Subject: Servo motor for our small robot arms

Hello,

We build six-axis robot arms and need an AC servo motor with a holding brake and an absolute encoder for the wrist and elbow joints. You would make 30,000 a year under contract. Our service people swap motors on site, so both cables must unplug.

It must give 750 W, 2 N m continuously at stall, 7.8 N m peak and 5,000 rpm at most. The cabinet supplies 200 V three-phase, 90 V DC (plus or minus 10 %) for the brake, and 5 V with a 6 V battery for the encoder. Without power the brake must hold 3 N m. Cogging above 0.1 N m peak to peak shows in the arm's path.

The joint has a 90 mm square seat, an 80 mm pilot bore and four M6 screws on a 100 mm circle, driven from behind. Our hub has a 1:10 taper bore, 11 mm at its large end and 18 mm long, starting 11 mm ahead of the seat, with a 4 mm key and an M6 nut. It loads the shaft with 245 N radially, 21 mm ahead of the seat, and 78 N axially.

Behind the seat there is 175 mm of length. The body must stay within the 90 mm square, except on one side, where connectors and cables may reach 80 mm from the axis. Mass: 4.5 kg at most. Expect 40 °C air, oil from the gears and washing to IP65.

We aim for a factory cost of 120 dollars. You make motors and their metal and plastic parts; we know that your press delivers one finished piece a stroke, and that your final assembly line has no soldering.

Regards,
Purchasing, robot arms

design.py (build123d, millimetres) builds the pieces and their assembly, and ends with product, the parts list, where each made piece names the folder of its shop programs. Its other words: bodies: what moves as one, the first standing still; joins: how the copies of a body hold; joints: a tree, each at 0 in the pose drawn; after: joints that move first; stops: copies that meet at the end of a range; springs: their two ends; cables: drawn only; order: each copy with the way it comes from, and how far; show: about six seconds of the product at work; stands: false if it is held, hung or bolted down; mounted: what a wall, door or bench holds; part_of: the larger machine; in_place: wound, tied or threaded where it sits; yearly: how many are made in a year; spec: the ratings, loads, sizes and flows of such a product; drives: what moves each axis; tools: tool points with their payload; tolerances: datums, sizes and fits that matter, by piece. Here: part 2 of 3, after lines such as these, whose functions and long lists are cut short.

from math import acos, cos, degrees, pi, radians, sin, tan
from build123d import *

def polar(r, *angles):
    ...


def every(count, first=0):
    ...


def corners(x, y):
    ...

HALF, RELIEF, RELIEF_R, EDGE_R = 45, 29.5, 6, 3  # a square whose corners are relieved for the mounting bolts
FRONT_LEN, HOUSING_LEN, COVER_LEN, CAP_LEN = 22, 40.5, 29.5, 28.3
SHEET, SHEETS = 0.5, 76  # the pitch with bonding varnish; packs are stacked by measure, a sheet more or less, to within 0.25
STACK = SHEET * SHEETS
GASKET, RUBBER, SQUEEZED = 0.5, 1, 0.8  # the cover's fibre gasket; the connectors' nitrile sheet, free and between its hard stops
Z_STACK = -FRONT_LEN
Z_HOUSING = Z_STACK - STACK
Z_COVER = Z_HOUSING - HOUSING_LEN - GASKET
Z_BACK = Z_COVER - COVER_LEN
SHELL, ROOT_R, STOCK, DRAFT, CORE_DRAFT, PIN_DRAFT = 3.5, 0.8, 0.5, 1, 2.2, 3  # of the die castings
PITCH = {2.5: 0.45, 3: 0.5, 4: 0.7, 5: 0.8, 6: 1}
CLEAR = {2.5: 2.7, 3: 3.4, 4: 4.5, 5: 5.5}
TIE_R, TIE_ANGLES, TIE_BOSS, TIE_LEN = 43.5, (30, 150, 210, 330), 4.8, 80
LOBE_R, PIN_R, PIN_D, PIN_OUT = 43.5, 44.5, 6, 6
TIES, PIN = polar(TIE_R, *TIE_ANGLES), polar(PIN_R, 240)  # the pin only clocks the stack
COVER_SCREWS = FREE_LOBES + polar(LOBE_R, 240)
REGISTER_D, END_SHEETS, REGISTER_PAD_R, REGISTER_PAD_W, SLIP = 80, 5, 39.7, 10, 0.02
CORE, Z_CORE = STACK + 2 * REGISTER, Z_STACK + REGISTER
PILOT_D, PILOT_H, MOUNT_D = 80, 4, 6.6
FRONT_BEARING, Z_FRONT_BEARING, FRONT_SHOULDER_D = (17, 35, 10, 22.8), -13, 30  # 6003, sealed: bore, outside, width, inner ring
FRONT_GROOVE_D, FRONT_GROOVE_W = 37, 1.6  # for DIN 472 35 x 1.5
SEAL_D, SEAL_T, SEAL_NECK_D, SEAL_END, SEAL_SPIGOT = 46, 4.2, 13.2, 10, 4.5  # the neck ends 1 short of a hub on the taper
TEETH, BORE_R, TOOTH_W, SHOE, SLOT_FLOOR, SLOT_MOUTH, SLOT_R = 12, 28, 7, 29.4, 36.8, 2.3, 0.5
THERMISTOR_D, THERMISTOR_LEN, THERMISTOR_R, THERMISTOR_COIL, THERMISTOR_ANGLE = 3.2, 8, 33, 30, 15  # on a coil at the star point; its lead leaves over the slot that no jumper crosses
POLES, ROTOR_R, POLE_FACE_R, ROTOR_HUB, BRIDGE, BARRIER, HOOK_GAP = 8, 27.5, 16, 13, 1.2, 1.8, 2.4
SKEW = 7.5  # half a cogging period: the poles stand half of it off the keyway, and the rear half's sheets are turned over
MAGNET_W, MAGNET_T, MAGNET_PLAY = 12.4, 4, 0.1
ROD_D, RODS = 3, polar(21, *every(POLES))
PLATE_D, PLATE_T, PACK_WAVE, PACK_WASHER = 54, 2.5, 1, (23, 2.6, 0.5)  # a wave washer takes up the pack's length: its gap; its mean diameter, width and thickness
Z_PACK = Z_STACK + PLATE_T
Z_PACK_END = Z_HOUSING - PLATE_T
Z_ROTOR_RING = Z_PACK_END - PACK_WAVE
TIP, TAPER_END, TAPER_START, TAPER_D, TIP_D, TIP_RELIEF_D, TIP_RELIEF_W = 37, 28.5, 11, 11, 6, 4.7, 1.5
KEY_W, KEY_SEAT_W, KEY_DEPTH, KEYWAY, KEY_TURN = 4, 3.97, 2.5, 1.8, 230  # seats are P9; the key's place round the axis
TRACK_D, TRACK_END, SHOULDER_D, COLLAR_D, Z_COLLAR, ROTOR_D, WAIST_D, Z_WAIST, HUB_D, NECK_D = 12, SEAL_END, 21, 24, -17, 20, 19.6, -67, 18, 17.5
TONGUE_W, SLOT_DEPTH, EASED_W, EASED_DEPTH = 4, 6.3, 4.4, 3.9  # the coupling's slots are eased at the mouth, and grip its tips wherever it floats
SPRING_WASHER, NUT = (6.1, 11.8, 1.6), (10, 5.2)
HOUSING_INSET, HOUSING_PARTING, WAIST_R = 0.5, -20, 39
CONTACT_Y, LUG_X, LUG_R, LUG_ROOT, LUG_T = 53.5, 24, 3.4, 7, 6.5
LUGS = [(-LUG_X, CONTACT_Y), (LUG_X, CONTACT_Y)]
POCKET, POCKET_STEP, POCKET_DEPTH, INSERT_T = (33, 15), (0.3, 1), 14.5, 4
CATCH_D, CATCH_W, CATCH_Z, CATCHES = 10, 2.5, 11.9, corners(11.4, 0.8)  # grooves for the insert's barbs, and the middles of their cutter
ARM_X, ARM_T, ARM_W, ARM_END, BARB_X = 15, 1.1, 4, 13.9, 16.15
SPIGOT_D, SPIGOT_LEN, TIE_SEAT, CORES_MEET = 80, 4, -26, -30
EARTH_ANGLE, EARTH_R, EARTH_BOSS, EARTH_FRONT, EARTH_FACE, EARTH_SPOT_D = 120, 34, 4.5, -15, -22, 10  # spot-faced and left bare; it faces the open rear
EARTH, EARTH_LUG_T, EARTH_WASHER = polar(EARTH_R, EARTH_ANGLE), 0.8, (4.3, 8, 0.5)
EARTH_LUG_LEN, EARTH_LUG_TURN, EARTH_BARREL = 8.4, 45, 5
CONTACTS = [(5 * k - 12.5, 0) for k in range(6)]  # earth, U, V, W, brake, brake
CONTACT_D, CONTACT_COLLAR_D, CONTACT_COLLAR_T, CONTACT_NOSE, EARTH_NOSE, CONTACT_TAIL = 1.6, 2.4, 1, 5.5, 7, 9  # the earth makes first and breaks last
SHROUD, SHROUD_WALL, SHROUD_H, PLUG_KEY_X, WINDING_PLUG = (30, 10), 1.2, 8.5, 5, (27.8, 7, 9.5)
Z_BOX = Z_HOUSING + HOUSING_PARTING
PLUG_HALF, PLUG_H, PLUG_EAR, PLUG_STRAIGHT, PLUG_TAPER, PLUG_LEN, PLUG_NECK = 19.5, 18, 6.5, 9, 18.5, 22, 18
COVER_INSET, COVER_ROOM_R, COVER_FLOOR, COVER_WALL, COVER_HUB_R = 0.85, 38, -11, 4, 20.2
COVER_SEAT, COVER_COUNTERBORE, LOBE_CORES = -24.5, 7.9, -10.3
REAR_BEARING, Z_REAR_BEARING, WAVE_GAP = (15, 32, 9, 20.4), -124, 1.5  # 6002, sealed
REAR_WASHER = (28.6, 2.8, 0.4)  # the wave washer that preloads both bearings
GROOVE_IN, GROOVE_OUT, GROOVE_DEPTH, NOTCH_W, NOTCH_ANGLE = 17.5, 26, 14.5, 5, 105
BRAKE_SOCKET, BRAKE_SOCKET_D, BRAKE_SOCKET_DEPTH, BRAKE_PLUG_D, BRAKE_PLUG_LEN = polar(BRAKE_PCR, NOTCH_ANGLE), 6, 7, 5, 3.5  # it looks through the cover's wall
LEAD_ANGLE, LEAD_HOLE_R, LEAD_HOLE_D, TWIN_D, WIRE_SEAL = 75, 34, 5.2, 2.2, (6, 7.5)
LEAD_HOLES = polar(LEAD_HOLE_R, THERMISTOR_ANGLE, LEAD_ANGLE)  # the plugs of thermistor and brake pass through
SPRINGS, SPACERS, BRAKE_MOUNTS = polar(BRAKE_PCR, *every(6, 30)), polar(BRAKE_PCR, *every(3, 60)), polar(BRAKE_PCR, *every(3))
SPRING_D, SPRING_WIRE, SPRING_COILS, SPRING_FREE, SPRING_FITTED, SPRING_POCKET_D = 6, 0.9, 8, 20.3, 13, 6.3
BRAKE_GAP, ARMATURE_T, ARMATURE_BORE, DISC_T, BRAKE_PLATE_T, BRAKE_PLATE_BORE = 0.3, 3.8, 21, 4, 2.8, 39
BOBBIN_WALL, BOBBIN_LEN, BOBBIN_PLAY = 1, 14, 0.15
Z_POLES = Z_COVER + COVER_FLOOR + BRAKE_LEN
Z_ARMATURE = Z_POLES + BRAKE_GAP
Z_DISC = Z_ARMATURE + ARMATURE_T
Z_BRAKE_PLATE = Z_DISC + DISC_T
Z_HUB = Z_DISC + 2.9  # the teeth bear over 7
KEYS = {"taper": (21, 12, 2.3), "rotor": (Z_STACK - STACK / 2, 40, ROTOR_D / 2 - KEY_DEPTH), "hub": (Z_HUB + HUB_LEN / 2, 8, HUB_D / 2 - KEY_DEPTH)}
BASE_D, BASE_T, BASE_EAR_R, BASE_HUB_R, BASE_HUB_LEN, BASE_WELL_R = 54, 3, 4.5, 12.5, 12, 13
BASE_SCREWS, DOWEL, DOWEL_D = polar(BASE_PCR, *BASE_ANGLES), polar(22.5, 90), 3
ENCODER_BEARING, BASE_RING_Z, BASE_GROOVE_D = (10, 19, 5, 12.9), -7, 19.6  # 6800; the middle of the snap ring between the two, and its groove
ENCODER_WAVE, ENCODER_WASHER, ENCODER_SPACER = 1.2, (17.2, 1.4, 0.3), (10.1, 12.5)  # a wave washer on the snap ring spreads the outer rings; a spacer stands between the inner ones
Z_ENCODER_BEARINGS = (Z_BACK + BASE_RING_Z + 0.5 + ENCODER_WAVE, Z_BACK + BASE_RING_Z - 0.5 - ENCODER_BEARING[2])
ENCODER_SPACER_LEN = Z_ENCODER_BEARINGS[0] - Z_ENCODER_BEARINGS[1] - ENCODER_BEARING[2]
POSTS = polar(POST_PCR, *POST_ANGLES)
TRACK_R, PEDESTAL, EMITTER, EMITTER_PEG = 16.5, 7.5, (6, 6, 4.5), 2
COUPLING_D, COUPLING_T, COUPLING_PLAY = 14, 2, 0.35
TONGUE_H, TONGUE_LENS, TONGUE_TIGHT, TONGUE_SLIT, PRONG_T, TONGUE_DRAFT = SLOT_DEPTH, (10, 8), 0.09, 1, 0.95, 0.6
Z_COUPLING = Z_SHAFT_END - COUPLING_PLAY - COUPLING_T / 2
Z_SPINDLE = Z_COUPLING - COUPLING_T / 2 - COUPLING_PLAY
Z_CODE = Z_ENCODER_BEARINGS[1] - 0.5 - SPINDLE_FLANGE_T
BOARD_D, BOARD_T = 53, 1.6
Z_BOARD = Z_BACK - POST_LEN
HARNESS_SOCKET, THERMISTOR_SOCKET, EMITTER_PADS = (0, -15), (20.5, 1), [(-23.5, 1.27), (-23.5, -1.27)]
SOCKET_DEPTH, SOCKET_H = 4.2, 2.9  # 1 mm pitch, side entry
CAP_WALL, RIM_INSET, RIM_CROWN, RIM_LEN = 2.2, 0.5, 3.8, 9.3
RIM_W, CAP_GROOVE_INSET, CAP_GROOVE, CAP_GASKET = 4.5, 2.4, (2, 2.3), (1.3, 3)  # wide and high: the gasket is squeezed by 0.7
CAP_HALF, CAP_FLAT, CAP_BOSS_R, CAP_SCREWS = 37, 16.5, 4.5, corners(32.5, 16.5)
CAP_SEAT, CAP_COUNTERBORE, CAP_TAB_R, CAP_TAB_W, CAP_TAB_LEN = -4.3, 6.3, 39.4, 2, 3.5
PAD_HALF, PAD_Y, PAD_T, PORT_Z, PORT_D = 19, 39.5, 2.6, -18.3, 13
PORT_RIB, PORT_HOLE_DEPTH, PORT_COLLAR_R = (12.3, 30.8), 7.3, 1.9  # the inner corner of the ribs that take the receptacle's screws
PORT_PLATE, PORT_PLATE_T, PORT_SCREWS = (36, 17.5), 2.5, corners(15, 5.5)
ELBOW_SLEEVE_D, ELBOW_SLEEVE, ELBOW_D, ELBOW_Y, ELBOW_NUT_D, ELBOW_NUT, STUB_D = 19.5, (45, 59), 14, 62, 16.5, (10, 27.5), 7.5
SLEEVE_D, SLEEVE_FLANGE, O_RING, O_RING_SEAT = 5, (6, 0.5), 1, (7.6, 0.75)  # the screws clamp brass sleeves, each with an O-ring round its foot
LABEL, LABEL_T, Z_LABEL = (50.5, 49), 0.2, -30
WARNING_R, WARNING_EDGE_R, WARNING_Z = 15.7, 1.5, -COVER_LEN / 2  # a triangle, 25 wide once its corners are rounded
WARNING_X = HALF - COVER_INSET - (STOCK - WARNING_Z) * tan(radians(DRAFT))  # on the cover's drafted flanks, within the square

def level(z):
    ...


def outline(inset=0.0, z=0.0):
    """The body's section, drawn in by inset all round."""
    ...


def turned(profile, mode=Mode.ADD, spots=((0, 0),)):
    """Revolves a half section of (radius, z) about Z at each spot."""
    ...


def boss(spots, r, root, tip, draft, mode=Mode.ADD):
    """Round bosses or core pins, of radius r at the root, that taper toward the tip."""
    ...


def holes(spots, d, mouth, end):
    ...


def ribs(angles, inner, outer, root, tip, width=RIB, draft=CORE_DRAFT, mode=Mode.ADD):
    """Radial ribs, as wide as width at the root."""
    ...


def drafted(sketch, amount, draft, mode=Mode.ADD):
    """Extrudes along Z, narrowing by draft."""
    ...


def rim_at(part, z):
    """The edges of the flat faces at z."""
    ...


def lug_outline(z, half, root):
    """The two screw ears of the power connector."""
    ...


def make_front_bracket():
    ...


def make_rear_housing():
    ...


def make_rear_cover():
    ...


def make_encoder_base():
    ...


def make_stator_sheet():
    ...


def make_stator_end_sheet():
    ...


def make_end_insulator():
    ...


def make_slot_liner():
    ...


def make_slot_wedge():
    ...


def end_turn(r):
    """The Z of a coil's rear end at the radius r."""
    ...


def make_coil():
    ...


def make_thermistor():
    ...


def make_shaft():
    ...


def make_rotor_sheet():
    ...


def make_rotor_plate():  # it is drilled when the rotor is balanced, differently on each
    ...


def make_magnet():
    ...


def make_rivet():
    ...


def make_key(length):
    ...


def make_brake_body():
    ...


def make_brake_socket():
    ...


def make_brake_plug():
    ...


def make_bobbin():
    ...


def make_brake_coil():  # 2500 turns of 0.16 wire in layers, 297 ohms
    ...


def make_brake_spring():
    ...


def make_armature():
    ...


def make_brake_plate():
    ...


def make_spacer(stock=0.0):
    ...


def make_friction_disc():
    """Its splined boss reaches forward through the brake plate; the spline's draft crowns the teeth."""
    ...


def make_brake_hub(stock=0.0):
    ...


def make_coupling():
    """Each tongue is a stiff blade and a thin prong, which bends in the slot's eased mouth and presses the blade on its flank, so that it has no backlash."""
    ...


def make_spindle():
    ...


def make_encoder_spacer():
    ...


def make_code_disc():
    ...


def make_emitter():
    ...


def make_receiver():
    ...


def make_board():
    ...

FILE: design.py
def make_socket(ways):
    """A shrouded board socket of 1 mm pitch, with its mouth toward +Y."""
    with BuildPart() as socket:
        Box(ways + 2, SOCKET_DEPTH, SOCKET_H, align=(Align.CENTER, Align.CENTER, Align.MIN))
        with Locations((0, 1, SOCKET_H / 2)):
            Box(ways + 1, SOCKET_DEPTH, SOCKET_H - 0.9, mode=Mode.SUBTRACT)
    return socket.part


def make_lead_plug(ways):
    with BuildPart() as plug:
        with Locations((0, 0.5, SOCKET_H / 2)):
            Box(ways + 1, SOCKET_DEPTH - 1, SOCKET_H - 0.9)
        with Locations((0, SOCKET_DEPTH / 2 + 0.75, SOCKET_H / 2)):
            Box(ways + 2, 1.5, SOCKET_H - 0.1)
    return plug.part


# ======== Cap, connectors, gaskets and plate

def cap_section(z, wall=0.0):
    """The octagon behind the cap's rim; with wall, the room in it."""
    grow = (z + CAP_LEN) * tan(radians(DRAFT)) - wall
    half, flat = CAP_HALF + grow, CAP_FLAT + grow * tan(pi / 8)
    with BuildSketch(level(z)) as section:
        Rectangle(2 * half, 2 * half)
        chamfer(section.vertices(), half - flat)
        fillet(section.vertices(), 2 if wall else 3)
    return section.sketch


def gasket_band(width):
    with BuildSketch() as band:
        add(outline(CAP_GROOVE_INSET - width / 2))
        add(outline(CAP_GROOVE_INSET + width / 2), mode=Mode.SUBTRACT)
    return band.sketch


def make_cap():
    hollow = CAP_WALL - RIM_LEN
    with BuildPart() as cap:
        loft([outline(RIM_INSET), outline(0, -RIM_CROWN)], ruled=True)
        drafted(outline(0, -RIM_CROWN), RIM_CROWN - RIM_LEN, DRAFT)
        drafted(cap_section(-RIM_LEN), RIM_LEN - CAP_LEN, DRAFT)
        with BuildSketch(level(-RIM_LEN)):
            Rectangle(2 * PAD_HALF + 0.7, PAD_Y, align=(Align.CENTER, Align.MIN))
        with BuildSketch(level(-CAP_LEN)):
            Rectangle(2 * PAD_HALF, PAD_Y, align=(Align.CENTER, Align.MIN))
        loft(ruled=True)
        boss(CAP_SCREWS, CAP_BOSS_R + 0.5, -RIM_LEN, -CAP_LEN, DRAFT)
        with BuildPart(mode=Mode.SUBTRACT):
            drafted(outline(RIM_W), hollow, DRAFT / 2 + 0.1)
            drafted(cap_section(0, CAP_WALL), CAP_WALL - CAP_LEN, DRAFT)
            with BuildSketch(mode=Mode.PRIVATE) as under_pad:
                RectangleRounded(2 * (PAD_HALF - CAP_WALL) + 1, PAD_Y - PAD_T + 0.5, 1.5, align=(Align.CENTER, Align.MIN))
            drafted(under_pad.sketch, CAP_WALL - CAP_LEN, DRAFT)
            boss(CAP_SCREWS, CAP_BOSS_R + 0.4, -CAP_LEN, 0, DRAFT / 2 + 0.1, Mode.SUBTRACT)
            with BuildSketch(level(-CAP_LEN), mode=Mode.PRIVATE) as screw_ribs:
                with Locations(*[(side * (PORT_RIB[0] + 7), PORT_RIB[1] + 7) for side in (-1, 1)]):
                    RectangleRounded(14, 14, 1.5)
            drafted(screw_ribs.sketch, CAP_LEN + hollow, DRAFT / 2 + 0.1, Mode.SUBTRACT)
        # tabs that centre the cap in the cover, the gasket's groove, and the seats of sleeves and O-rings
        ribs(every(4, 45), CAP_TAB_R - 3, CAP_TAB_R, hollow, CAP_TAB_LEN, CAP_TAB_W, DRAFT)
        ribs(every(4, 45), CAP_TAB_R - 1, CAP_TAB_R + 1, hollow, 0, CAP_TAB_W, DRAFT)
        extrude(gasket_band(CAP_GROOVE[0]), -CAP_GROOVE[1], mode=Mode.SUBTRACT)
        boss(CAP_SCREWS, CAP_COUNTERBORE / 2 + 0.25, -CAP_LEN, CAP_SEAT, DRAFT / 2 + 0.1, Mode.SUBTRACT)
        holes(CAP_SCREWS, SLEEVE_D - 0.06, 0, CAP_SEAT)
        holes(CAP_SCREWS, O_RING_SEAT[0], 0, -O_RING_SEAT[1])
        # the port, collars that limit its gasket's squeeze, and blind screw holes with a core between them
        pad = Plane(origin=(0, PAD_Y + SQUEEZED, PORT_Z), x_dir=(1, 0, 0), z_dir=(0, -1, 0))
        with BuildSketch(pad):
            with Locations(*PORT_SCREWS):
                Circle(PORT_COLLAR_R)
        extrude(amount=SQUEEZED + 0.5)
        with BuildSketch(pad):
            Circle(PORT_D / 2 + 0.1)
            with Locations(*PORT_SCREWS):
                Circle(1.1)
            with GridLocations(2 * PORT_SCREWS[0][0], 0, 2, 1):
                SlotOverall(5.6, 2.4, rotation=90)
        extrude(amount=SQUEEZED + PORT_HOLE_DEPTH, taper=DRAFT / 2 + 0.1, mode=Mode.SUBTRACT)
    return cap.part


def make_cap_gasket():
    side, relief = HALF - CAP_GROOVE_INSET, RELIEF - CAP_GROOVE_INSET
    with BuildPart() as gasket:
        extrude(gasket_band(CAP_GASKET[0]), CAP_GASKET[1] / 2, both=True)
        fillet(rim_at(gasket.part, CAP_GASKET[1] / 2) + rim_at(gasket.part, -CAP_GASKET[1] / 2), 0.5)
        # nibs that hold it in its groove
        nibs = corners(side, 12) + corners(12, side) + corners(relief, 38) + corners(38, relief)
        boss(nibs, CAP_GROOVE[0] / 2 + 0.1, -0.6, 0.6, 0)
    return gasket.part


def make_cap_sleeve():
    bore, r, (flange, thick) = CLEAR[3] / 2, SLEEVE_D / 2, SLEEVE_FLANGE
    with BuildPart() as sleeve:
        turned([(bore, 0), (r - 0.1, 0), (r, -0.4), (r, CAP_SEAT), (flange / 2, CAP_SEAT), (flange / 2, CAP_SEAT - thick), (bore, CAP_SEAT - thick)])
    return sleeve.part


def make_o_ring():
    with BuildPart() as ring:
        Torus((SLEEVE_D + O_RING) / 2, O_RING / 2)
    return ring.part


def make_cover_gasket():
    with BuildPart() as gasket:
        with BuildSketch():
            add(outline(HOUSING_INSET + 0.1))
            Circle(SPIGOT_D / 2 + 0.1, mode=Mode.SUBTRACT)
            for a in (60, 120, 240, 300):
                with Locations(*polar(LOBE_R - 4, a)):
                    SlotCenterToCenter(8, CLEAR[4], rotation=a, mode=Mode.SUBTRACT)
        extrude(amount=GASKET)
    return gasket.part


def make_power_gasket():
    with BuildPart() as gasket:
        with BuildSketch():
            RectangleRounded(2 * PLUG_HALF, PLUG_H - 0.4, 2)
            RectangleRounded(SHROUD[0] + 0.3, SHROUD[1] + 0.3, 2, mode=Mode.SUBTRACT)
        extrude(amount=RUBBER)
    return gasket.part


def make_receptacle_gasket():
    with BuildPart() as gasket:
        with BuildSketch():
            RectangleRounded(PORT_PLATE[0] + 2, PORT_PLATE[1] + 1, 2.5)
            Circle(PORT_D / 2, mode=Mode.SUBTRACT)
            with Locations(*PORT_SCREWS):
                Circle(PORT_COLLAR_R + 0.15, mode=Mode.SUBTRACT)
        extrude(amount=RUBBER)
    return gasket.part


def make_power_insert():
    with BuildPart() as insert:
        with BuildSketch(mode=Mode.PRIVATE) as plate:
            RectangleRounded(POCKET[0] - 0.1, POCKET[1] - 0.1, 2.95)
        drafted(plate.sketch, INSERT_T, PIN_DRAFT)
        with BuildSketch(level(INSERT_T), mode=Mode.PRIVATE) as cores:
            with GridLocations(0, 7.6, 1, 2):
                RectangleRounded(27.5, 3.6, 1)
        drafted(cores.sketch, 1.8 - INSERT_T, DRAFT, Mode.SUBTRACT)
        # two barbed arms that latch it in the box, and the key for the winding's plug
        ribs((0, 180), ARM_X - ARM_T / 2, ARM_X + ARM_T / 2, INSERT_T, ARM_END, ARM_W, DRAFT / 2 + 0.1)
        with BuildSketch(Plane.XZ):
            for side in (-1, 1):
                barb = [(ARM_X, CATCH_Z + 0.1), (BARB_X, CATCH_Z + 0.1), (BARB_X, CATCH_Z + 0.5), (ARM_X + 0.3, ARM_END), (ARM_X, ARM_END)]
                Polygon(*[(side * x, z) for x, z in barb[::side]], align=None)
        extrude(amount=ARM_W / 2 - 0.2, both=True)
        with BuildSketch(level(1.8), mode=Mode.PRIVATE) as key:
            with Locations((PLUG_KEY_X, 2.7)):
                Rectangle(1.6, 2.2)
        drafted(key.sketch, CONTACT_TAIL - 1.3, DRAFT)
        with BuildPart():
            with BuildSketch(mode=Mode.PRIVATE) as shroud:
                RectangleRounded(*SHROUD, 2)
            drafted(shroud.sketch, -SHROUD_H, DRAFT)
            with BuildSketch(level(-SHROUD_H), mode=Mode.PRIVATE) as mouth:
                RectangleRounded(SHROUD[0] - 2 * SHROUD_WALL + 0.2, SHROUD[1] - 2 * SHROUD_WALL + 0.2, 1)
            drafted(mouth.sketch, SHROUD_H, DRAFT, Mode.SUBTRACT)
            with BuildSketch(mode=Mode.PRIVATE) as rib:  # the key that lets the plug in one way only
                with Locations((PLUG_KEY_X, SHROUD[1] / 2 - 1.4)):
                    Rectangle(1.7, 1.9)
            drafted(rib.sketch, -SHROUD_H, DRAFT)
        holes(CONTACTS, CONTACT_D - 0.015, 0, INSERT_T)  # the pins are knurled
    return insert.part


def make_winding_plug():
    """Six crimped sockets for the pins' tails; the leads leave toward -Y."""
    with BuildPart() as plug:
        with BuildSketch():
            RectangleRounded(*WINDING_PLUG[:2], 0.8)
            with Locations((PLUG_KEY_X, 3)):
                Rectangle(1.9, 3.2, mode=Mode.SUBTRACT)
        extrude(amount=WINDING_PLUG[2])
        holes(CONTACTS, CONTACT_D, 0, CONTACT_TAIL - INSERT_T + 1)
    return plug.part


def contact_profile(length):
    r, collar, nose = CONTACT_D / 2, CONTACT_COLLAR_D / 2, -CONTACT_COLLAR_T - length
    return [(0, nose), (r - 0.4, nose), (r, nose + 0.7), (r, -CONTACT_COLLAR_T), (collar - 0.2, -CONTACT_COLLAR_T), (collar, 0.2 - CONTACT_COLLAR_T),
            (collar, -0.2), (collar - 0.2, 0), (r, 0), (r, CONTACT_TAIL - 0.4), (r - 0.2, CONTACT_TAIL), (0, CONTACT_TAIL)]


def make_contact(length):
    with BuildPart() as pin:
        turned(contact_profile(length))
    return pin.part


def make_earth_lug():
    with BuildPart() as lug:
        with BuildSketch():
            Circle(EARTH_WASHER[1] / 2)
            Rectangle(EARTH_LUG_LEN, 2.8, align=(Align.MIN, Align.CENTER))
            Circle(EARTH_WASHER[0] / 2, mode=Mode.SUBTRACT)
        extrude(amount=EARTH_LUG_T)
        boss([(EARTH_LUG_LEN, 0)], 1.5, EARTH_LUG_T, -EARTH_BARREL, 0)
    return lug.part


def make_power_plug():
    neck = PLUG_NECK - PLUG_HALF
    with BuildPart() as plug:
        with BuildSketch(Plane.XZ) as plan:
            Polygon((-PLUG_HALF, 0), (-PLUG_HALF, -PLUG_LEN), (neck, -PLUG_LEN), (neck + 1.5, -PLUG_TAPER), (neck + 8, -PLUG_TAPER), (PLUG_HALF, -PLUG_STRAIGHT), (PLUG_HALF, 0), align=None)
            fillet([v for v in plan.vertices() if v.X > neck + 3 and v.Y < -1], 4)
            fillet(plan.vertices().sort_by_distance((neck + 1.5, -PLUG_TAPER))[0], 1.5)
        extrude(amount=PLUG_H / 2, both=True)
        fillet([e for e in plug.edges() if abs(e.center().Y) > PLUG_H / 2 - 0.1 and 0.1 - PLUG_LEN < e.center().Z < -0.1], 2.5)
        extrude(lug_outline(0, PLUG_HALF - 1.3, PLUG_H / 2 - 0.4).moved(Location((0, -CONTACT_Y, 0))), -PLUG_EAR)
        boss([(LUG_X, 0), (-LUG_X, 0)], 2.8, 0, SQUEEZED, 0)  # feet that limit the gasket's squeeze
        holes([(LUG_X, 0), (-LUG_X, 0)], 3.2, SQUEEZED, -PLUG_EAR)
        with BuildSketch():  # the groove for the shroud, round the block of six sockets
            RectangleRounded(SHROUD[0] + 0.2, SHROUD[1] + 0.2, 2)
            RectangleRounded(SHROUD[0] - 2.9, SHROUD[1] - 2.9, 1, mode=Mode.SUBTRACT)
            with Locations((PLUG_KEY_X, SHROUD[1] / 2 - 1.5)):
                Rectangle(2, 2)
        extrude(amount=-SHROUD_H + 0.3, mode=Mode.SUBTRACT)
        holes(CONTACTS, CONTACT_D, 0, -SHROUD_H)
        holes(CONTACTS, CONTACT_COLLAR_D + 0.3, 0, -1)
    return plug.part


def make_power_bush():
    with BuildPart() as bush:
        with BuildSketch():
            RectangleRounded(PLUG_NECK, PLUG_H, 3)
            Circle(5.5, mode=Mode.SUBTRACT)
        extrude(amount=-2)
        fillet(rim_at(bush.part, -2), 0.6)
    return bush.part


def make_receptacle():
    """Its Z is the plug's way, from the underside of its plate."""
    with BuildPart() as receptacle:
        with BuildSketch():
            RectangleRounded(*PORT_PLATE, 2.5)
            with Locations(*PORT_SCREWS):
                Circle(1.35, mode=Mode.SUBTRACT)
        extrude(amount=PORT_PLATE_T)
        neck = ELBOW_SLEEVE[0] - PAD_Y - SQUEEZED
        turned([(0, -6), (6, -6), (6, 0), (8.5, 0), (8.5, neck), (7, neck), (7, neck + 8), (6.5, neck + 8.5), (0, neck + 8.5)])
    return receptacle.part


def make_elbow():
    """Its Z is the plug's way, from the sleeve's mouth; the cable leaves toward -Y."""
    sleeve, high, r = ELBOW_SLEEVE[1] - ELBOW_SLEEVE[0], ELBOW_Y - ELBOW_SLEEVE[0], ELBOW_SLEEVE_D / 2
    with BuildPart() as elbow:
        turned([(0, 0), (r - 1.2, 0), (r - 0.3, 1.5), (r - 0.3, sleeve - 7), (r, sleeve - 7), (r, sleeve + 0.5), (r - 1.1, sleeve + 0.5), (r - 1.1, sleeve - 2.5), (0, sleeve - 2.5)])
        with Locations((0, 0, sleeve - 2.5)):  # the sleeve's lip is notched for the arm
            Box(ELBOW_D + 1.5, r + 1, 4, align=(Align.CENTER, Align.MAX, Align.MIN), mode=Mode.SUBTRACT)
        boss([(0, 0)], ELBOW_D / 2 - 0.05, sleeve - 2.5, high, 0)
        with Locations((0, 0, high)):
            Sphere(ELBOW_D / 2, rotation=(0, 0, 90))
            Cylinder(ELBOW_D / 2 - 0.1, ELBOW_NUT[0], rotation=(90, 0, 0), align=(Align.CENTER, Align.CENTER, Align.MIN))
        holes([(0, 0)], 14, 0, 8.6)
    return elbow.part


def make_elbow_nut():
    length, r = ELBOW_NUT[1] - ELBOW_NUT[0], ELBOW_NUT_D / 2
    with BuildPart() as nut:
        turned([(0, 0), (r - 0.8, 0), (r, 0.8), (r, length - 3), (r - 2.4, length), (STUB_D / 2 + 1.2, length), (STUB_D / 2 + 1, length - 1.5), (STUB_D / 2, length - 1.5), (STUB_D / 2, 6), (0, 6)])
        with BuildSketch(level(length - 7.5)):  # spanner flats
            Circle(r + 1)
            Rectangle(2 * r - 2.6, 2 * r - 2.6, rotation=15, mode=Mode.SUBTRACT)
        extrude(amount=7.5, mode=Mode.SUBTRACT)
        with BuildSketch(level(1.5)):  # grip flutes
            with PolarLocations(r + 0.1, 4, 15):
                Rectangle(1, 4.5)
        extrude(amount=length, mode=Mode.SUBTRACT)
    return nut.part


def make_cable_stub(d, length):
    with BuildPart() as stub:
        boss([(0, 0)], d / 2, 0, length, 0)
    return stub.part


def make_rating_plate():
    with BuildPart() as plate:
        with BuildSketch():
            RectangleRounded(*LABEL, 1.5)
        extrude(amount=LABEL_T)
    return plate.part


def make_warning_label():
    with BuildPart() as label:
        with BuildSketch() as sign:
            Polygon(*polar(WARNING_R, 90, 210, 330), align=None)
            fillet(sign.vertices(), WARNING_EDGE_R)
        extrude(amount=LABEL_T)
    return label.part


# ======== Standard parts

def make_oil_seal():
    bore, r, lip, front = FRONT_BEARING[1] / 2 + 0.1, SEAL_D / 2, TRACK_D / 2, SEAL_END - PILOT_H
    with BuildPart() as seal:
        turned([(r, 0), (r, SEAL_T - 0.6), (r - 0.6, SEAL_T), (SEAL_NECK_D / 2 + 1.2, SEAL_T), (SEAL_NECK_D / 2 + 0.2, SEAL_T + 0.8), (SEAL_NECK_D / 2, front - 0.4),
                (SEAL_NECK_D / 2 - 0.4, front), (lip, front), (lip, SEAL_T), (lip + 0.8, 2.5), (lip + 0.8, 0), (lip - 0.2, -1), (lip + 0.8, -2.5), (lip + 2.5, -2.5), (lip + 2.5, 1.5),
                (bore - 2, 1.5), (bore - 2, -SEAL_SPIGOT), (bore - 0.4, -SEAL_SPIGOT), (bore, 0.8 - SEAL_SPIGOT), (bore, 0)])
    return seal.part


def make_bearing_ring(size, outer):
    bore, outside, width, inner = size
    a, b = ((inner + 0.1) / 2, outside / 2) if outer else (inner / 2, bore / 2)
    edge = b - 0.3 if outer else b + 0.3
    with BuildPart() as ring:
        turned([(a, 0), (edge, 0), (b, 0.3), (b, width - 0.3), (edge, width), (a, width)])
    return ring.part


def make_retaining_ring(groove_d, width, thick, inside=False):
    """DIN 471 on a shaft, or DIN 472 inside a bore: an open ring with two eyes."""
    way = -1 if inside else 1
    with BuildPart() as ring:
        with BuildSketch():
            Circle(groove_d / 2 + (0 if inside else width))
            Circle(groove_d / 2 - (width if inside else 0), mode=Mode.SUBTRACT)
            eyes = [polar(groove_d / 2 + way * 1.6, 180 + s * 330 / groove_d)[0] for s in (-1, 1)]
            with Locations(*eyes):
                Circle(1.5)
                Circle(0.7, mode=Mode.SUBTRACT)
            Rectangle(groove_d, 2.4, align=(Align.MAX, Align.CENTER), mode=Mode.SUBTRACT)
        extrude(amount=thick)
    return ring.part


def make_wave_washer(middle_d, width, thick, gap):
    """Three waves, drawn 0.1 into the faces on both sides of the gap."""
    with BuildPart() as washer:
        for a in [6 + k * 348 / 29 for k in range(30)]:
            rise = gap / 2 + ((gap - thick) / 2 + 0.1) * sin(radians(3 * a))
            with BuildSketch(Plane(origin=(*polar(middle_d / 2, a)[0], rise), x_dir=(*polar(1, a)[0], 0), z_dir=(*polar(1, a + 90)[0], 0))):
                Rectangle(width, thick)
        loft()
    return washer.part


def make_spring_pin():
    length = STACK + 2 * PIN_OUT
    with BuildPart() as pin:
        turned([(1.8, 0), (2.5, 0), (PIN_D / 2, 1.2), (PIN_D / 2, length - 1.2), (2.5, length), (1.8, length)])
        Box(PIN_D, 0.8, 2 * length, align=(Align.MIN, Align.CENTER, Align.CENTER), mode=Mode.SUBTRACT)
    return pin.part


def make_dowel():
    with BuildPart() as dowel:
        boss([(0, 0)], DOWEL_D / 2, 0, 8, 0)
        chamfer(dowel.edges().filter_by(GeomType.CIRCLE), 0.3)
    return dowel.part


def make_cap_screw(d, length):
    head, key = {3: (5.5, 2.5), 4: (7, 3), 5: (8.5, 4)}[d]
    with BuildPart() as screw:
        turned([(0, -length), (0.38 * d, -length), (d / 2, 0.12 * d - length), (d / 2, 0), (head / 2, 0), (head / 2, 0.9 * d), (0.45 * head, d), (0, d)])
        with BuildSketch(level(d)):
            RegularPolygon(key / 2, 6, major_radius=False)
        extrude(amount=-0.55 * d, mode=Mode.SUBTRACT)
    return screw.part


def make_pan_screw(d, length, head, high, point=0.12):
    with BuildPart() as screw:
        turned([(0, -length), (0.38 * d if point < 0.5 else 0.1 * d, -length), (d / 2, point * d - length), (d / 2, 0), (head / 2, 0), (head / 2, high), (0, high)])
        fillet(screw.edges().sort_by(Axis.Z)[-1], 0.5 * high)
        for turn in (0, 90):
            with Locations((0, 0, high)):
                Box(0.5 * head, 0.22 * d, 1.2 * high, rotation=(0, 0, turn), mode=Mode.SUBTRACT)
    return screw.part


def make_washer(bore, outside, thick, teeth=0):
    with BuildPart() as washer:
        with BuildSketch():
            Circle(outside / 2)
            Circle(bore / 2, mode=Mode.SUBTRACT)
            if teeth:
                with PolarLocations(outside / 2, teeth):
                    Rectangle(1.4, 0.3, mode=Mode.SUBTRACT)
        extrude(amount=thick)
    return washer.part


def make_snap_ring(groove_d, width, gap, inside=False):
    """SW on a shaft, or SB inside a bore: it has no eyes, and so touches only one ring of a thin bearing."""
    with BuildPart() as ring:
        with BuildSketch():
            Circle(groove_d / 2 + (0 if inside else width))
            Circle(groove_d / 2 - (width if inside else 0), mode=Mode.SUBTRACT)
            Rectangle(groove_d, gap, align=(Align.MAX, Align.CENTER), mode=Mode.SUBTRACT)
        extrude(amount=1)
    return ring.part


def make_wire_seal():
    """Three ribs grip the hole; it keeps the brake's dust from the code disc."""
    rib, waist = WIRE_SEAL[0] / 2, LEAD_HOLE_D / 2 - 0.4
    with BuildPart() as seal:
        turned([(TWIN_D / 2, 0), *[(rib if k % 2 else waist, -0.65 * k) for k in range(7)], (1.9, -4.2), (1.9, -WIRE_SEAL[1]), (TWIN_D / 2, -WIRE_SEAL[1])])
    return seal.part


def make_spring_washer():
    bore, outside, thick = SPRING_WASHER
    rise, middle = TIP - NUT[1] - TAPER_END - thick, (bore + outside) / 4  # it stands open, as the nut is only run on
    with BuildPart() as washer:
        with BuildLine():
            Helix(rise / 0.96, rise, middle)
        with BuildSketch(Plane.XZ):
            with Locations((middle, thick / 2)):
                Rectangle((outside - bore) / 2, thick)
        sweep(is_frenet=True)
    return washer.part


def make_nut():
    flats, high = NUT
    with BuildPart() as nut:
        with BuildSketch():
            RegularPolygon(flats / 2, 6, major_radius=False)
        extrude(amount=high)
        turned([(TIP_D / 2, 0), (flats / 2, 0), (flats / 2 + 1, 0.8), (flats / 2 + 1, high - 0.8), (flats / 2, high), (TIP_D / 2, high)], Mode.INTERSECT)
    return nut.part


# ======== Places: the motor lies on its side, with the shaft toward +x

MOTOR = Location(Plane(origin=(0, 0, HALF), x_dir=(0, 1, 0), z_dir=(1, 0, 0)))
BACKWARD, UPWARD, OVER = Rotation(0, 180, 0), Rotation(-90, 0, 0), Rotation(180, 0, 0)
PORT, BITE = Z_BACK + PORT_Z, (RUBBER - SQUEEZED) / 2
Z_SOCKETS, Z_WALL = Z_BOARD - BOARD_T, Z_COVER + COVER_FLOOR - COVER_WALL
Z_EARTH_LUG = Z_HOUSING + EARTH_FACE - EARTH_WASHER[2]
Z_THERMISTOR = end_turn(THERMISTOR_R) - THERMISTOR_D / 2 - 0.05
HALVES = ((Z_STACK - STACK / 4, SKEW / 2), (Z_HOUSING + STACK / 4, -SKEW / 2))  # the middle of each half of the rotor, and its turn


def at(z, spot=(0, 0), turn=0):
    return MOTOR * Location((*spot, z), (0, 0, turn))


def turning(z, spot=(0, 0), turn=0):
    """A place on the rotor."""
    return at(0, turn=KEY_TURN) * Location((*spot, z), (0, 0, turn))


if __name__ == "__main__":
    stator_sheet, rotor_sheet, rotor_plate, insulator, liner, coil = make_stator_sheet(), make_rotor_sheet(), make_rotor_plate(), make_end_insulator(), make_slot_liner(), make_coil()
    end_sheet, wedge, magnet, rivet, spring, spacer, contact = make_stator_end_sheet(), make_slot_wedge(), make_magnet(), make_rivet(), make_brake_spring(), make_spacer(), make_contact(CONTACT_NOSE)
    tie_bolt, cover_screw, base_screw, plate_screw, short_screw = (make_cap_screw(*size) for size in ((5, TIE_LEN), (4, 35), (4, 10), (3, 16), (3, 10)))
    plug_screw, board_screw, port_screw = make_pan_screw(3, 12, 5.6, 2.4), make_pan_screw(2.5, 6, 5, 2.1), make_pan_screw(2.5, 10, 4.75, 2.07, 0.8)
    earth_washer, wire_seal, cap_sleeve, o_ring = make_washer(*EARTH_WASHER, teeth=11), make_wire_seal(), make_cap_sleeve(), make_o_ring()
    encoder_outer, encoder_inner = make_bearing_ring(ENCODER_BEARING, True), make_bearing_ring(ENCODER_BEARING, False)
    warning_label = make_warning_label()
    assembly = Compound(children=[
        at(0) * make_front_bracket(),  # Front bracket-1
        *[at(Z_STACK - (k + 1) * SHEET) * stator_sheet for k in range(SHEETS)],  # Stator sheet
        *[at(z - (k + 1) * SHEET) * end_sheet for z in (Z_CORE, Z_HOUSING) for k in range(END_SHEETS)],  # Stator end sheet
        at(Z_HOUSING - PIN_OUT, PIN[0]) * make_spring_pin(),  # Spring pin-1
        at(Z_CORE) * insulator,  # End insulator-1
        at(Z_CORE - CORE) * BACKWARD * insulator,  # End insulator-2
        *[at(Z_STACK - STACK / 2, turn=a) * liner for a in every(TEETH, 180 / TEETH)],  # Slot liner
        *[at(Z_STACK - STACK / 2, turn=a) * coil for a in every(TEETH)],  # Stator coil
        *[at(Z_STACK - STACK / 2, turn=a) * wedge for a in every(TEETH, 180 / TEETH)],  # Slot wedge
        at(Z_THERMISTOR, polar(THERMISTOR_R, THERMISTOR_COIL)[0], THERMISTOR_COIL) * make_thermistor(),  # Thermistor-1
        at(Z_HOUSING) * make_rear_housing(),  # Rear housing-1
        *[at(Z_HOUSING + TIE_SEAT, spot) * BACKWARD * tie_bolt for spot in TIES],  # Tie bolt
        *[at(z, EARTH[0]) * earth_washer for z in (Z_EARTH_LUG, Z_EARTH_LUG - EARTH_LUG_T - EARTH_WASHER[2])],  # Earth washer
        at(Z_EARTH_LUG, EARTH[0], EARTH_LUG_TURN) * OVER * make_earth_lug(),  # Earth lug-1

        at(Z_EARTH_LUG - EARTH_LUG_T - EARTH_WASHER[2], EARTH[0]) * BACKWARD * make_pan_screw(4, 8, 8, 3.1),  # Earth screw-1
        at(Z_BOX, (0, CONTACT_Y)) * make_power_insert(),  # Power insert-1
        at(Z_BOX, (CONTACTS[0][0], CONTACT_Y)) * make_contact(EARTH_NOSE),  # Earth pin-1
        *[at(Z_BOX, (x, CONTACT_Y)) * contact for x, _ in CONTACTS[1:]],  # Contact pin
        at(Z_BOX + INSERT_T, (0, CONTACT_Y)) * make_winding_plug(),  # Winding plug-1
        at(Z_BOX - SQUEEZED - BITE, (0, CONTACT_Y)) * make_power_gasket(),  # Power gasket-1
        at(Z_BOX - SQUEEZED, (0, CONTACT_Y)) * make_power_plug(),  # Power plug-1
        at(Z_BOX - SQUEEZED - PLUG_LEN, (PLUG_NECK / 2 - PLUG_HALF, CONTACT_Y)) * make_power_bush(),  # Power cable bush-1
        *[at(Z_BOX - SQUEEZED - PLUG_EAR, spot) * BACKWARD * plug_screw for spot in LUGS],  # Plug screw
        turning(0) * make_shaft(),  # Shaft-1
        turning(KEYS["rotor"][0], (KEYS["rotor"][2], 0)) * make_key(KEYS["rotor"][1]),  # Rotor key-1
        turning(KEYS["hub"][0], (KEYS["hub"][2], 0)) * make_key(KEYS["hub"][1]),  # Hub key-1
        turning(KEYS["taper"][0], (KEYS["taper"][2], 0)) * make_key(KEYS["taper"][1]),  # Taper key-1
        *[turning(z) * rotor_plate for z in (Z_STACK, Z_PACK_END)],  # Rotor plate
        *[turning(Z_STACK - (k + 1) * SHEET) * rotor_sheet if k < SHEETS / 2 else turning(Z_STACK - k * SHEET) * OVER * rotor_sheet for k in range(SHEETS)],  # Rotor sheet
        *[turning(z, polar(ROTOR_HUB + (MAGNET_W + MAGNET_PLAY) / 2, a)[0], a) * magnet for z, turn in HALVES for a in every(POLES, 180 / POLES + turn)],  # Magnet
        *[turning(Z_PACK, spot) * rivet for spot in RODS],  # Rotor rod
        turning(Z_ROTOR_RING, turn=180) * make_wave_washer(*PACK_WASHER, PACK_WAVE),  # Rotor wave washer-1
        turning(Z_ROTOR_RING - 1.2) * make_retaining_ring(19, 2.6, 1.2),  # Rotor ring-1
        turning(Z_HUB) * make_brake_hub(),  # Brake hub-1
        turning(Z_HUB - 1.2) * make_retaining_ring(17, 2.4, 1.2),  # Hub ring-1
        turning(Z_DISC) * make_friction_disc(),  # Friction disc-1
        at(Z_FRONT_BEARING) * make_bearing_ring(FRONT_BEARING, True),  # Front bearing outer-1
        turning(Z_FRONT_BEARING) * make_bearing_ring(FRONT_BEARING, False),  # Front bearing inner-1
        at(Z_FRONT_BEARING + FRONT_BEARING[2]) * make_retaining_ring(FRONT_GROOVE_D, 3.4, 1.5, True),  # Bore ring-1
        turning(Z_FRONT_BEARING + FRONT_BEARING[2]) * make_retaining_ring(16.2, 2.3, 1),  # Shaft ring-1
        at(PILOT_H) * make_oil_seal(),  # Oil seal-1
        turning(TAPER_END) * make_spring_washer(),  # Spring washer-1
        turning(TIP - NUT[1], turn=15) * make_nut(),  # Shaft nut-1
        at(Z_POLES) * make_brake_body(),  # Brake body-1
        at(Z_POLES - GROOVE_DEPTH + BOBBIN_LEN / 2) * make_bobbin(),  # Bobbin-1
        at(Z_POLES - GROOVE_DEPTH + BOBBIN_LEN / 2) * make_brake_coil(),  # Brake coil-1
        at(Z_WALL, BRAKE_SOCKET[0]) * make_brake_socket(),  # Brake socket-1
        at(Z_WALL, BRAKE_SOCKET[0]) * make_brake_plug(),  # Brake plug-1
        *[at(Z_ARMATURE - SPRING_FITTED, spot) * spring for spot in SPRINGS],  # Brake spring
        *[at(Z_POLES, spot) * spacer for spot in SPACERS],  # Brake spacer
        at(Z_ARMATURE) * make_armature(),  # Armature-1
        at(Z_BRAKE_PLATE) * make_brake_plate(),  # Brake plate-1
        *[at(Z_BRAKE_PLATE + BRAKE_PLATE_T, spot) * plate_screw for spot in SPACERS],  # Plate screw
        at(Z_COVER) * make_cover_gasket(),  # Cover gasket-1
        at(Z_COVER) * make_rear_cover(),  # Rear cover-1
        *[at(Z_WALL, spot) * BACKWARD * short_screw for spot in BRAKE_MOUNTS],  # Brake screw
        *[at(Z_COVER + COVER_SEAT, spot) * BACKWARD * cover_screw for spot in COVER_SCREWS],  # Cover screw
        *[at(Z_COVER + COVER_FLOOR, spot) * wire_seal for spot in LEAD_HOLES],  # Wire seal
        at(Z_REAR_BEARING) * make_bearing_ring(REAR_BEARING, True),  # Rear bearing outer-1
        turning(Z_REAR_BEARING) * make_bearing_ring(REAR_BEARING, False),  # Rear bearing inner-1
        at(Z_REAR_BEARING - WAVE_GAP) * make_wave_washer(*REAR_WASHER, WAVE_GAP),  # Wave washer-1
        at(Z_BACK - BASE_T, DOWEL[0]) * make_dowel(),  # Dowel-1
        turning(Z_COUPLING) * make_coupling(),  # Coupling-1
        at(Z_BACK) * make_encoder_base(),  # Encoder base-1
        *[at(Z_BACK - BASE_T, spot) * BACKWARD * base_screw for spot in BASE_SCREWS],  # Encoder screw
        at(Z_BACK + BASE_RING_Z - 0.5) * make_snap_ring(BASE_GROOVE_D, 1.75, 4, True),  # Encoder bore ring-1
        at(Z_ENCODER_BEARINGS[0] - ENCODER_WAVE) * make_wave_washer(*ENCODER_WASHER, ENCODER_WAVE),  # Encoder wave washer-1
        *[at(z) * encoder_outer for z in Z_ENCODER_BEARINGS],  # Encoder bearing outer
        *[turning(z) * encoder_inner for z in Z_ENCODER_BEARINGS],  # Encoder bearing inner
        turning(Z_ENCODER_BEARINGS[0] - ENCODER_SPACER_LEN) * make_encoder_spacer(),  # Encoder spacer-1
        turning(Z_SPINDLE) * make_spindle(),  # Encoder spindle-1
        turning(Z_ENCODER_BEARINGS[0] + ENCODER_BEARING[2]) * make_snap_ring(9.6, 1.3, 2),  # Spindle ring-1
        turning(Z_CODE) * make_code_disc(),  # Code disc-1
        at(Z_BACK - PEDESTAL, (-TRACK_R, 0)) * BACKWARD * make_emitter(),  # Emitter-1
        at(Z_BOARD) * BACKWARD * make_board(),  # Encoder board-1
        at(Z_BOARD, (-TRACK_R, 0)) * BACKWARD * make_receiver(),  # Receiver-1
        at(Z_SOCKETS, HARNESS_SOCKET) * BACKWARD * make_socket(8),  # Harness socket-1
        at(Z_SOCKETS, HARNESS_SOCKET) * BACKWARD * make_lead_plug(8),  # Harness plug-1
        at(Z_SOCKETS, THERMISTOR_SOCKET, -90) * BACKWARD * make_socket(2),  # Thermistor socket-1
        at(Z_SOCKETS, THERMISTOR_SOCKET, -90) * BACKWARD * make_lead_plug(2),  # Thermistor plug-1
        *[at(Z_SOCKETS, spot) * BACKWARD * board_screw for spot in POSTS],  # Board screw
        at(Z_BACK - CAP_GROOVE[1] / 2) * make_cap_gasket(),  # Cap gasket-1
        at(Z_BACK) * make_cap(),  # Encoder cap-1
        *[at(Z_BACK, spot) * cap_sleeve for spot in CAP_SCREWS],  # Cap sleeve
        *[at(Z_BACK - O_RING_SEAT[1] / 2, spot) * o_ring for spot in CAP_SCREWS],  # Sleeve seal
        *[at(Z_BACK + CAP_SEAT - SLEEVE_FLANGE[1], spot) * BACKWARD * short_screw for spot in CAP_SCREWS],  # Cap screw
        at(PORT, (0, PAD_Y - BITE)) * UPWARD * make_receptacle_gasket(),  # Receptacle gasket-1
        at(PORT, (0, PAD_Y + SQUEEZED)) * UPWARD * make_receptacle(),  # Encoder receptacle-1
        *[at(PORT + z, (x, PAD_Y + SQUEEZED + PORT_PLATE_T)) * UPWARD * port_screw for x, z in PORT_SCREWS],  # Receptacle screw
        at(PORT, (0, ELBOW_SLEEVE[0])) * UPWARD * make_elbow(),  # Encoder plug-1
        at(PORT + ELBOW_NUT[0], (0, ELBOW_Y)) * make_elbow_nut(),  # Encoder plug nut-1
        at(PORT + ELBOW_NUT[0] + 6, (0, ELBOW_Y)) * make_cable_stub(STUB_D, ELBOW_NUT[1] - ELBOW_NUT[0] - 6.3),  # Encoder cable stub-1
        at(Z_LABEL, (0, HALF)) * UPWARD * make_rating_plate(),  # Rating plate-1
        *[at(Z_COVER + WARNING_Z, (side * WARNING_X, 0)) * Rotation(0, side * (90 + DRAFT), 0) * warning_label for side in (1, -1)],  # Warning label
    ])


# ======== The product

def made(folder, material, finish, **more):
    return {"folder": folder, "material": material, "finish": finish, **more}


def bought(name, material, finish, grams, **more):
    return {"bought": name, "material": material, "finish": finish, "grams": grams, **more}


def copies(name, count):
    return [f"{name}-{k + 1}" for k in range(count)]


def point(z, spot=(0, 0)):
    return [z, spot[0], HALF + spot[1]]


def lead(d, colour, *stations):
    """A fixed wire through (x, y, z) of the motor's own frame, each with its direction."""
    return {"d": d, "finish": colour, "through": [["stator", point(p[2], p[:2]), [v[2], v[0], v[1]]] for p, v in stations]}


def jumper(r, start, sweep):
    """Sleeved winding wire from one coil's end turn, round over the others, to the next coil of its phase."""
    turns = [(start + 8, end_turn(r) - 0.2, -0.5)] + [(a, Z_JUMPERS, 0) for a in range(start + 15, start + sweep - 14, 20)] + [(start + sweep - 8, end_turn(r) - 0.2, 0.5)]
    return lead(0.9, "copper", *[((*polar(r, a)[0], z), (*polar(1, a + 90)[0], dip)) for a, z, dip in turns])


FRONT, REAR, UP = [1, 0, 0], [-1, 0, 0], [0, 0, 1]
KEY_WAY = [0, *polar(1, KEY_TURN)[0]]
AHEAD, BEHIND, DOWN = (0, 0, 1), (0, 0, -1), (0, -1, 0)
STATOR_SHEETS, ROTOR_SHEETS, ROUND_SHEETS = copies("Stator sheet", SHEETS), copies("Rotor sheet", SHEETS), copies("Stator end sheet", 2 * END_SHEETS)
CORE_SHEETS, MAGNETS = ROUND_SHEETS[:END_SHEETS] + STATOR_SHEETS + ROUND_SHEETS[END_SHEETS:], copies("Magnet", 2 * POLES)
Z_JUMPERS, Z_LEADS, LEAD_BEND, PLUG_FOOT = Z_CORE - CORE - 8.8, Z_CORE - CORE - 10.2, 5, CONTACT_Y - WINDING_PLUG[1] / 2
PHASES = [(30, 35.2, "red plastic"), (60, 33.5, "white plastic"), (90, 31.8, "black plastic")]  # the coil at the star point, the radius of jumpers and lead, colour
TONGUE_FLANK, TONGUE_GRIP, SLOT_GRIP = (TONGUE_W + TONGUE_TIGHT) / 2, COUPLING_T / 2 + COUPLING_PLAY + EASED_DEPTH, (EASED_DEPTH + SLOT_DEPTH) / 2  # where tongues and slots are gauged
EARTH_END = [a + b for a, b in zip(EARTH[0], polar(EARTH_LUG_LEN, EARTH_LUG_TURN)[0])]


def put(names, way, travel=40):
    return {"put": [names] if isinstance(names, str) else names, "from": way, "travel": travel}


def phase_lead(x, star, r, colour):
    """From the winding's plug down through the window, and round the end turns to the phase's first coil."""
    start = degrees(acos((x - LEAD_BEND) / (r + LEAD_BEND)))
    turns = [(start, Z_LEADS, 0)] + [(a, Z_LEADS, 0) for a in range(135, star + 256, 15)] + [(star + 271, end_turn(r) - 0.5, 0.4)]
    return lead(1.6, colour, ((x, PLUG_FOOT, Z_LEADS), DOWN), ((x, polar(r + LEAD_BEND, start)[0][1], Z_LEADS), DOWN), *[((*polar(r, a)[0], z), (*polar(1, a + 90)[0], dip)) for a, z, dip in turns])


def past_brake(angle):
    """A twin lead's way along the brake, through its groove and the cover's wall."""
    return [((*polar(r, angle)[0], z), BEHIND) for r, z in ((36.8, Z_BRAKE_PLATE + 4), (36.8, Z_POLES - 1), (LEAD_HOLE_R, Z_POLES - 14), (LEAD_HOLE_R, Z_WALL - 4))]


def flanks(band, datums, *faces):
    """Faces that are held within band of the datum flank across from them."""
    return {"datums": datums, "features": [{"at": face, "place": band} for face in faces]}


product = {
    "name": "AC servo motor 0.75 kW with brake and absolute encoder",
    "yearly": 30000,
    "pieces": {
        "Front bracket": made("front_bracket", "aluminium A380", "black paint"),  # the flange face and pilot are masked and stay bright
        "Rear housing": made("rear_housing", "aluminium A380", "black paint"),
        "Rear cover": made("rear_cover", "aluminium A380", "black paint"),
        "Stator sheet": made("stator_sheet", "electrical steel M400-50A", "black paint"),  # only the rim is painted, on the bonded stack
        "Stator end sheet": made("stator_end_sheet", "electrical steel M400-50A", "steel"),
        "End insulator": made("end_insulator", "PBT-GF30 V0", "white plastic"),
        "Slot liner": made("slot_liner", "card", "white plastic", flexible=True),  # aramid paper, class F
        "Slot wedge": made("slot_wedge", "card", "white plastic", flexible=True),  # the same paper
        "Power insert": made("power_insert", "PBT-GF30 V0", "black plastic"),
        "Contact pin": made("contact_pin", "brass C260", "gold"),
        "Earth pin": made("earth_pin", "brass C260", "gold"),
        "Power gasket": made("power_gasket", "rubber NBR", "black rubber"),
        "Shaft": made("shaft", "steel C45", "polished steel", threads=[{"male": True, "d": TIP_D, "pitch": PITCH[TIP_D], "from": [0, 0, TIP], "to": [0, 0, TAPER_END + TIP_RELIEF_W]}]),
        "Rotor plate": made("rotor_plate", "stainless steel 304", "stainless steel"),
        "Rotor sheet": made("rotor_sheet", "electrical steel M400-50A", "steel"),
        "Brake hub": made("brake_hub", "sintered steel", "blackened steel"),
        "Friction disc": made("friction_disc", "bakelite", "brown plastic"),  # a filled phenolic friction compound
        "Brake body": made("brake_body", "sintered steel", "blackened steel"),  # soft magnetic iron, free of carbon
        "Bobbin": made("bobbin", "PBT-GF30 V0", "white plastic"),
        "Brake spring": made("brake_spring", "spring steel", "steel"),
        "Brake spacer": made("brake_spacer", "sintered steel", "steel"),
        "Armature": made("armature", "mild steel S235", "steel"),
        "Brake plate": made("brake_plate", "mild steel S235", "steel"),
        "Cover gasket": made("cover_gasket", "card", "light grey plastic"),  # rubber-bonded fibre, drawn as squeezed
        "Coupling": made("coupling", "PPS-GF40", "brown plastic"),
        "Encoder base": made("encoder_base", "aluminium A380", "aluminium"),
        "Encoder spindle": made("encoder_spindle", "stainless steel 303", "stainless steel"),
        "Encoder spacer": made("encoder_spacer", "stainless steel 303", "stainless steel"),
        "Encoder board": made("encoder_board", "FR4", "green plastic"),
        "Cap gasket": made("cap_gasket", "rubber NBR", "black rubber"),
        "Encoder cap": made("encoder_cap", "PA6-GF30", "#ee2f2a plastic"),
        "Receptacle gasket": made("receptacle_gasket", "rubber NBR", "black rubber"),
        "Rating plate": made("rating_plate", "PET", "#f0e020 plastic", flexible=True),
        "Warning label": bought("hot-surface warning label ISO 7010 W017, 25 wide, polyester film, 125 C", "PET", "#f0e020 plastic", 0.1, flexible=True),
        "Stator coil": bought("enamelled copper winding wire 0.71, class F, 41 turns", "copper", "copper", 18),
        "Brake coil": bought("enamelled copper winding wire 0.16, 2500 turns, 90 V 27 W", "copper", "copper", 62),
        "Thermistor": bought("NTC thermistor 10k for motor windings, bead and twin lead in two sleeves (reinforced insulation, 4 kV)", "glass", "black plastic", 0.5),
        "Magnet": bought("NdFeB block magnet N42SH 19 x 12.4 x 4, nickel plated", "steel", "nickel", 7),
        "Rotor rod": {"bought": f"RIVET {ROD_D}x{STACK + 2 * PLATE_T:g}", "finish": "stainless steel"},
        "Spring pin": bought("ISO 8752 slotted spring pin 6 x 50", "spring steel", "blackened steel", 7),
        "Dowel": {"bought": "ISO2338 3x8"},
        "Rotor key": bought("DIN 6885 parallel key A 4 x 4 x 40", "steel C45", "steel", 4.9),
        "Hub key": bought("DIN 6885 parallel key A 4 x 4 x 8", "steel C45", "steel", 0.9),
        "Taper key": bought("DIN 6885 parallel key A 4 x 4 x 12", "steel C45", "steel", 1.4),
        "Rotor ring": bought("DIN 471 retaining ring 20 x 1.2", "spring steel", "blackened steel", 1.3, flexible=True),
        "Hub ring": bought("DIN 471 retaining ring 18 x 1.2", "spring steel", "blackened steel", 1.1, flexible=True),
        "Shaft ring": bought("DIN 471 retaining ring 17 x 1", "spring steel", "blackened steel", 0.8, flexible=True),
        "Spindle ring": bought("snap ring for shafts SW 10, 1.3 x 1", "spring steel", "blackened steel", 0.3, flexible=True),
        "Bore ring": bought("DIN 472 retaining ring 35 x 1.5", "spring steel", "blackened steel", 3.5, flexible=True),
        "Encoder bore ring": bought("snap ring for bores SB 19, 1.75 x 1", "spring steel", "blackened steel", 0.7, flexible=True),
        "Wave washer": bought("wave washer for a 32 bore, 31.4 x 25.8 x 0.4, 60 N", "spring steel", "steel", 0.8, flexible=True),
        "Rotor wave washer": bought("wave washer for a 20 shaft, 25.6 x 20.4 x 0.5, 100 N", "spring steel", "steel", 0.7, flexible=True),
        "Encoder wave washer": bought("wave washer for a 19 bore, 18.6 x 15.8 x 0.3, 25 N", "spring steel", "steel", 0.2, flexible=True),
        "Oil seal": bought("flanged rotary shaft oil seal 12 x 35 / 46, NBR on steel", "rubber NBR", "black plastic", 18),
        # All four bearings are sealed and have radial clearance C3, which their names leave out
        "Front bearing outer": {"bought": "BEARING 6003"}, "Front bearing inner": {"bought": "BEARING 6003"},
        "Rear bearing outer": {"bought": "BEARING 6002"}, "Rear bearing inner": {"bought": "BEARING 6002"},
        "Encoder bearing outer": {"bought": "BEARING 6800"}, "Encoder bearing inner": {"bought": "BEARING 6800"},
        "Spring washer": bought("DIN 127 spring washer B6", "spring steel", "zinc steel", 0.8),
        "Shaft nut": {"bought": "ISO4032 M6", "finish": "zinc steel"},
        # All machine screws but the earth's carry a thread-locking patch, which their names leave out
        "Tie bolt": {"bought": f"ISO4762 M5x{TIE_LEN}"},
        "Cover screw": {"bought": "ISO4762 M4x35"},
        "Encoder screw": {"bought": "ISO4762 M4x10"},
        "Plate screw": {"bought": "ISO4762 M3x16"},
        "Brake screw": {"bought": "ISO4762 M3x10"},
        "Cap screw": {"bought": "ISO4762 M3x10"},
        "Earth screw": {"bought": "ISO7045 M4x8", "finish": "zinc steel"},
        "Plug screw": {"bought": "ISO7045 M3x12", "finish": "nickel"},
        "Board screw": {"bought": "ISO7045 M2.5x6", "finish": "zinc steel"},
        "Receptacle screw": {"bought": "TAPPING 2.5x10", "finish": "steel"},
        "Earth lug": bought("crimp ring terminal M4, bent 90, 0.75 mm2", "copper", "tin", 0.7),
        "Earth washer": bought("DIN 6798 serrated lock washer A 4.3", "spring steel", "zinc steel", 0.1),
        "Winding plug": bought("keyed crimp socket housing, 6 ways at 5 mm for 1.6 pins, side exit, 250 V 15 A, 130 C", "PBT-GF30 V0", "white plastic", 3),
        "Brake socket": bought("keyed miniature socket, 2 ways, 125 V 3 A, 130 C", "PBT-GF30 V0", "black plastic", 0.4),
        "Brake plug": bought("keyed miniature plug, 2 ways, 125 V 3 A, 130 C", "PBT-GF30 V0", "black plastic", 0.3),
        "Cap sleeve": bought("flanged compression limiter for M3, knurled, 5 x 4.3", "brass C360", "brass", 0.5),
        "Sleeve seal": {"bought": f"ORING {SLEEVE_D}x{O_RING}"},
        "Wire seal": bought("single wire seal 6 x 7.5, for a 2.2 lead in a 5.2 hole", "silicone", "blue rubber", 0.15),
        "Code disc": bought("absolute code disc, chrome on glass, 38 x 10.6 x 1", "glass", "clear", 3),
        "Emitter": bought("collimated infrared LED 850 nm 20 mA", "PC", "black plastic", 0.4),
        "Receiver": bought("photodiode array chip for optical encoders, 5 x 5", "glass", "black plastic", 0.1),
        "Harness socket": bought("board socket, 8 ways at 1 mm, side entry, 125 C", "PPS-GF40", "white plastic", 0.2),
        "Harness plug": bought("crimp plug, 8 ways at 1 mm, 125 C", "PPS-GF40", "white plastic", 0.1),
        "Thermistor socket": bought("board socket, 2 ways at 1 mm, side entry, 125 C", "PPS-GF40", "white plastic", 0.1),
        "Thermistor plug": bought("crimp plug, 2 ways at 1 mm, 125 C", "PPS-GF40", "white plastic", 0.05),
        "Encoder receptacle": bought("circular receptacle, 10 contacts, IP67, with flange", "PBT-GF30", "black plastic", 8),
        "Encoder plug": bought("circular elbow plug, 10 contacts, IP67", "PBT-GF30", "#202124 plastic", 12),
        "Encoder plug nut": bought("circular elbow plug, 10 contacts, IP67", "PBT-GF30", "#202124 plastic", 4),
        "Encoder cable stub": bought("screened encoder cable 7.5, cut off", "PVC", "#b0505c plastic", 1),
        "Power plug": bought("servo power plug, 6 contacts, 250 V 15 A, IP67, with screw ears", "PBT-GF30", "#303437 plastic", 22),
        "Power cable bush": bought("servo power plug, 6 contacts, 250 V 15 A, IP67, with screw ears", "rubber NBR", "#9fb49a rubber", 1),
    },
    "bodies": {
        "stator": ["Front bracket-1"],
        # The friction disc also floats along its spline, and the spindle turns in its own bearings, at 1:1 through the coupling
        "rotor": ["Shaft-1", "Rotor key-1", "Hub key-1", "Taper key-1", *copies("Rotor plate", 2), *ROTOR_SHEETS, *MAGNETS, *copies("Rotor rod", POLES),
                  "Rotor wave washer-1", "Rotor ring-1", "Brake hub-1", "Hub ring-1", "Friction disc-1", "Front bearing inner-1", "Shaft ring-1", "Spring washer-1", "Shaft nut-1", "Rear bearing inner-1",
                  "Coupling-1", "Encoder spindle-1", *copies("Encoder bearing inner", 2), "Encoder spacer-1", "Spindle ring-1", "Code disc-1"],
        "armature": ["Armature-1"],
    },
    "joins": [
        *[[a, b, "glue"] for a, b in zip(CORE_SHEETS, CORE_SHEETS[1:])],  # bonding varnish
        *[[a, b, "glue"] for a, b in zip(ROTOR_SHEETS, ROTOR_SHEETS[1:])],
        # Liquid gasket seals both ends of the stack, and is not drawn
        *[["Spring pin-1", piece, "press"] for piece in ("Front bracket-1", "Rear housing-1")],
        ["End insulator-1", CORE_SHEETS[0], "glue"], ["End insulator-2", CORE_SHEETS[-1], "glue"],  # impregnating varnish, as the next four
        *[[coil, "End insulator-1", "glue"] for coil in copies("Stator coil", TEETH)],
        *[[liner, coil, "glue"] for liner, coil in zip(copies("Slot liner", TEETH), copies("Stator coil", TEETH))],
        *[[wedge, liner, "glue"] for wedge, liner in zip(copies("Slot wedge", TEETH), copies("Slot liner", TEETH))],
        ["Thermistor-1", "Stator coil-2", "glue"],
        ["Power insert-1", "Rear housing-1", "snap"],  # the power gasket seals the joint
        *[[pin, "Power insert-1", "press"] for pin in ["Earth pin-1", *copies("Contact pin", 5)]],
        ["Winding plug-1", "Contact pin-2", "press"],  # its sockets grip all six tails
        *[[magnet, f"Rotor plate-{k // POLES + 1}", "glue"] for k, magnet in enumerate(MAGNETS)],  # glued along their slots as well
        ["Rotor plate-1", "Shaft-1", "glue"], ["Brake hub-1", "Shaft-1", "glue"],  # retaining compound, also along the whole pack
        *[[key, "Shaft-1", "press"] for key in ("Taper key-1", "Rotor key-1", "Hub key-1")],
        ["Front bearing inner-1", "Shaft-1", "press"], ["Rear bearing inner-1", "Shaft-1", "press"],
        ["Oil seal-1", "Front bracket-1", "press"],
        ["Bobbin-1", "Brake body-1", "glue"], ["Brake coil-1", "Bobbin-1", "glue"], ["Brake socket-1", "Brake body-1", "glue"],  # potted
        ["Brake plug-1", "Brake socket-1", "press"], ["Dowel-1", "Rear cover-1", "press"],
        *[[seal, "Rear cover-1", "press"] for seal in copies("Wire seal", 2)],  # each rides on its lead, behind the plug
        *[[ring, "Encoder spindle-1", "press"] for ring in copies("Encoder bearing inner", 2)],
        *[[ring, "Encoder base-1", "glue"] for ring in copies("Encoder bearing outer", 2)],  # retaining compound, which cures under the wave washer's preload
        *[[piece, "Encoder cap-1", "press"] for piece in ["Cap gasket-1", *copies("Cap sleeve", 4)]],
        ["Code disc-1", "Encoder spindle-1", "glue"], ["Emitter-1", "Encoder base-1", "glue"],
        *[[part, "Encoder board-1", "solder"] for part in ("Receiver-1", "Harness socket-1", "Thermistor socket-1")],
        ["Harness plug-1", "Harness socket-1", "press"], ["Thermistor plug-1", "Thermistor socket-1", "press"],
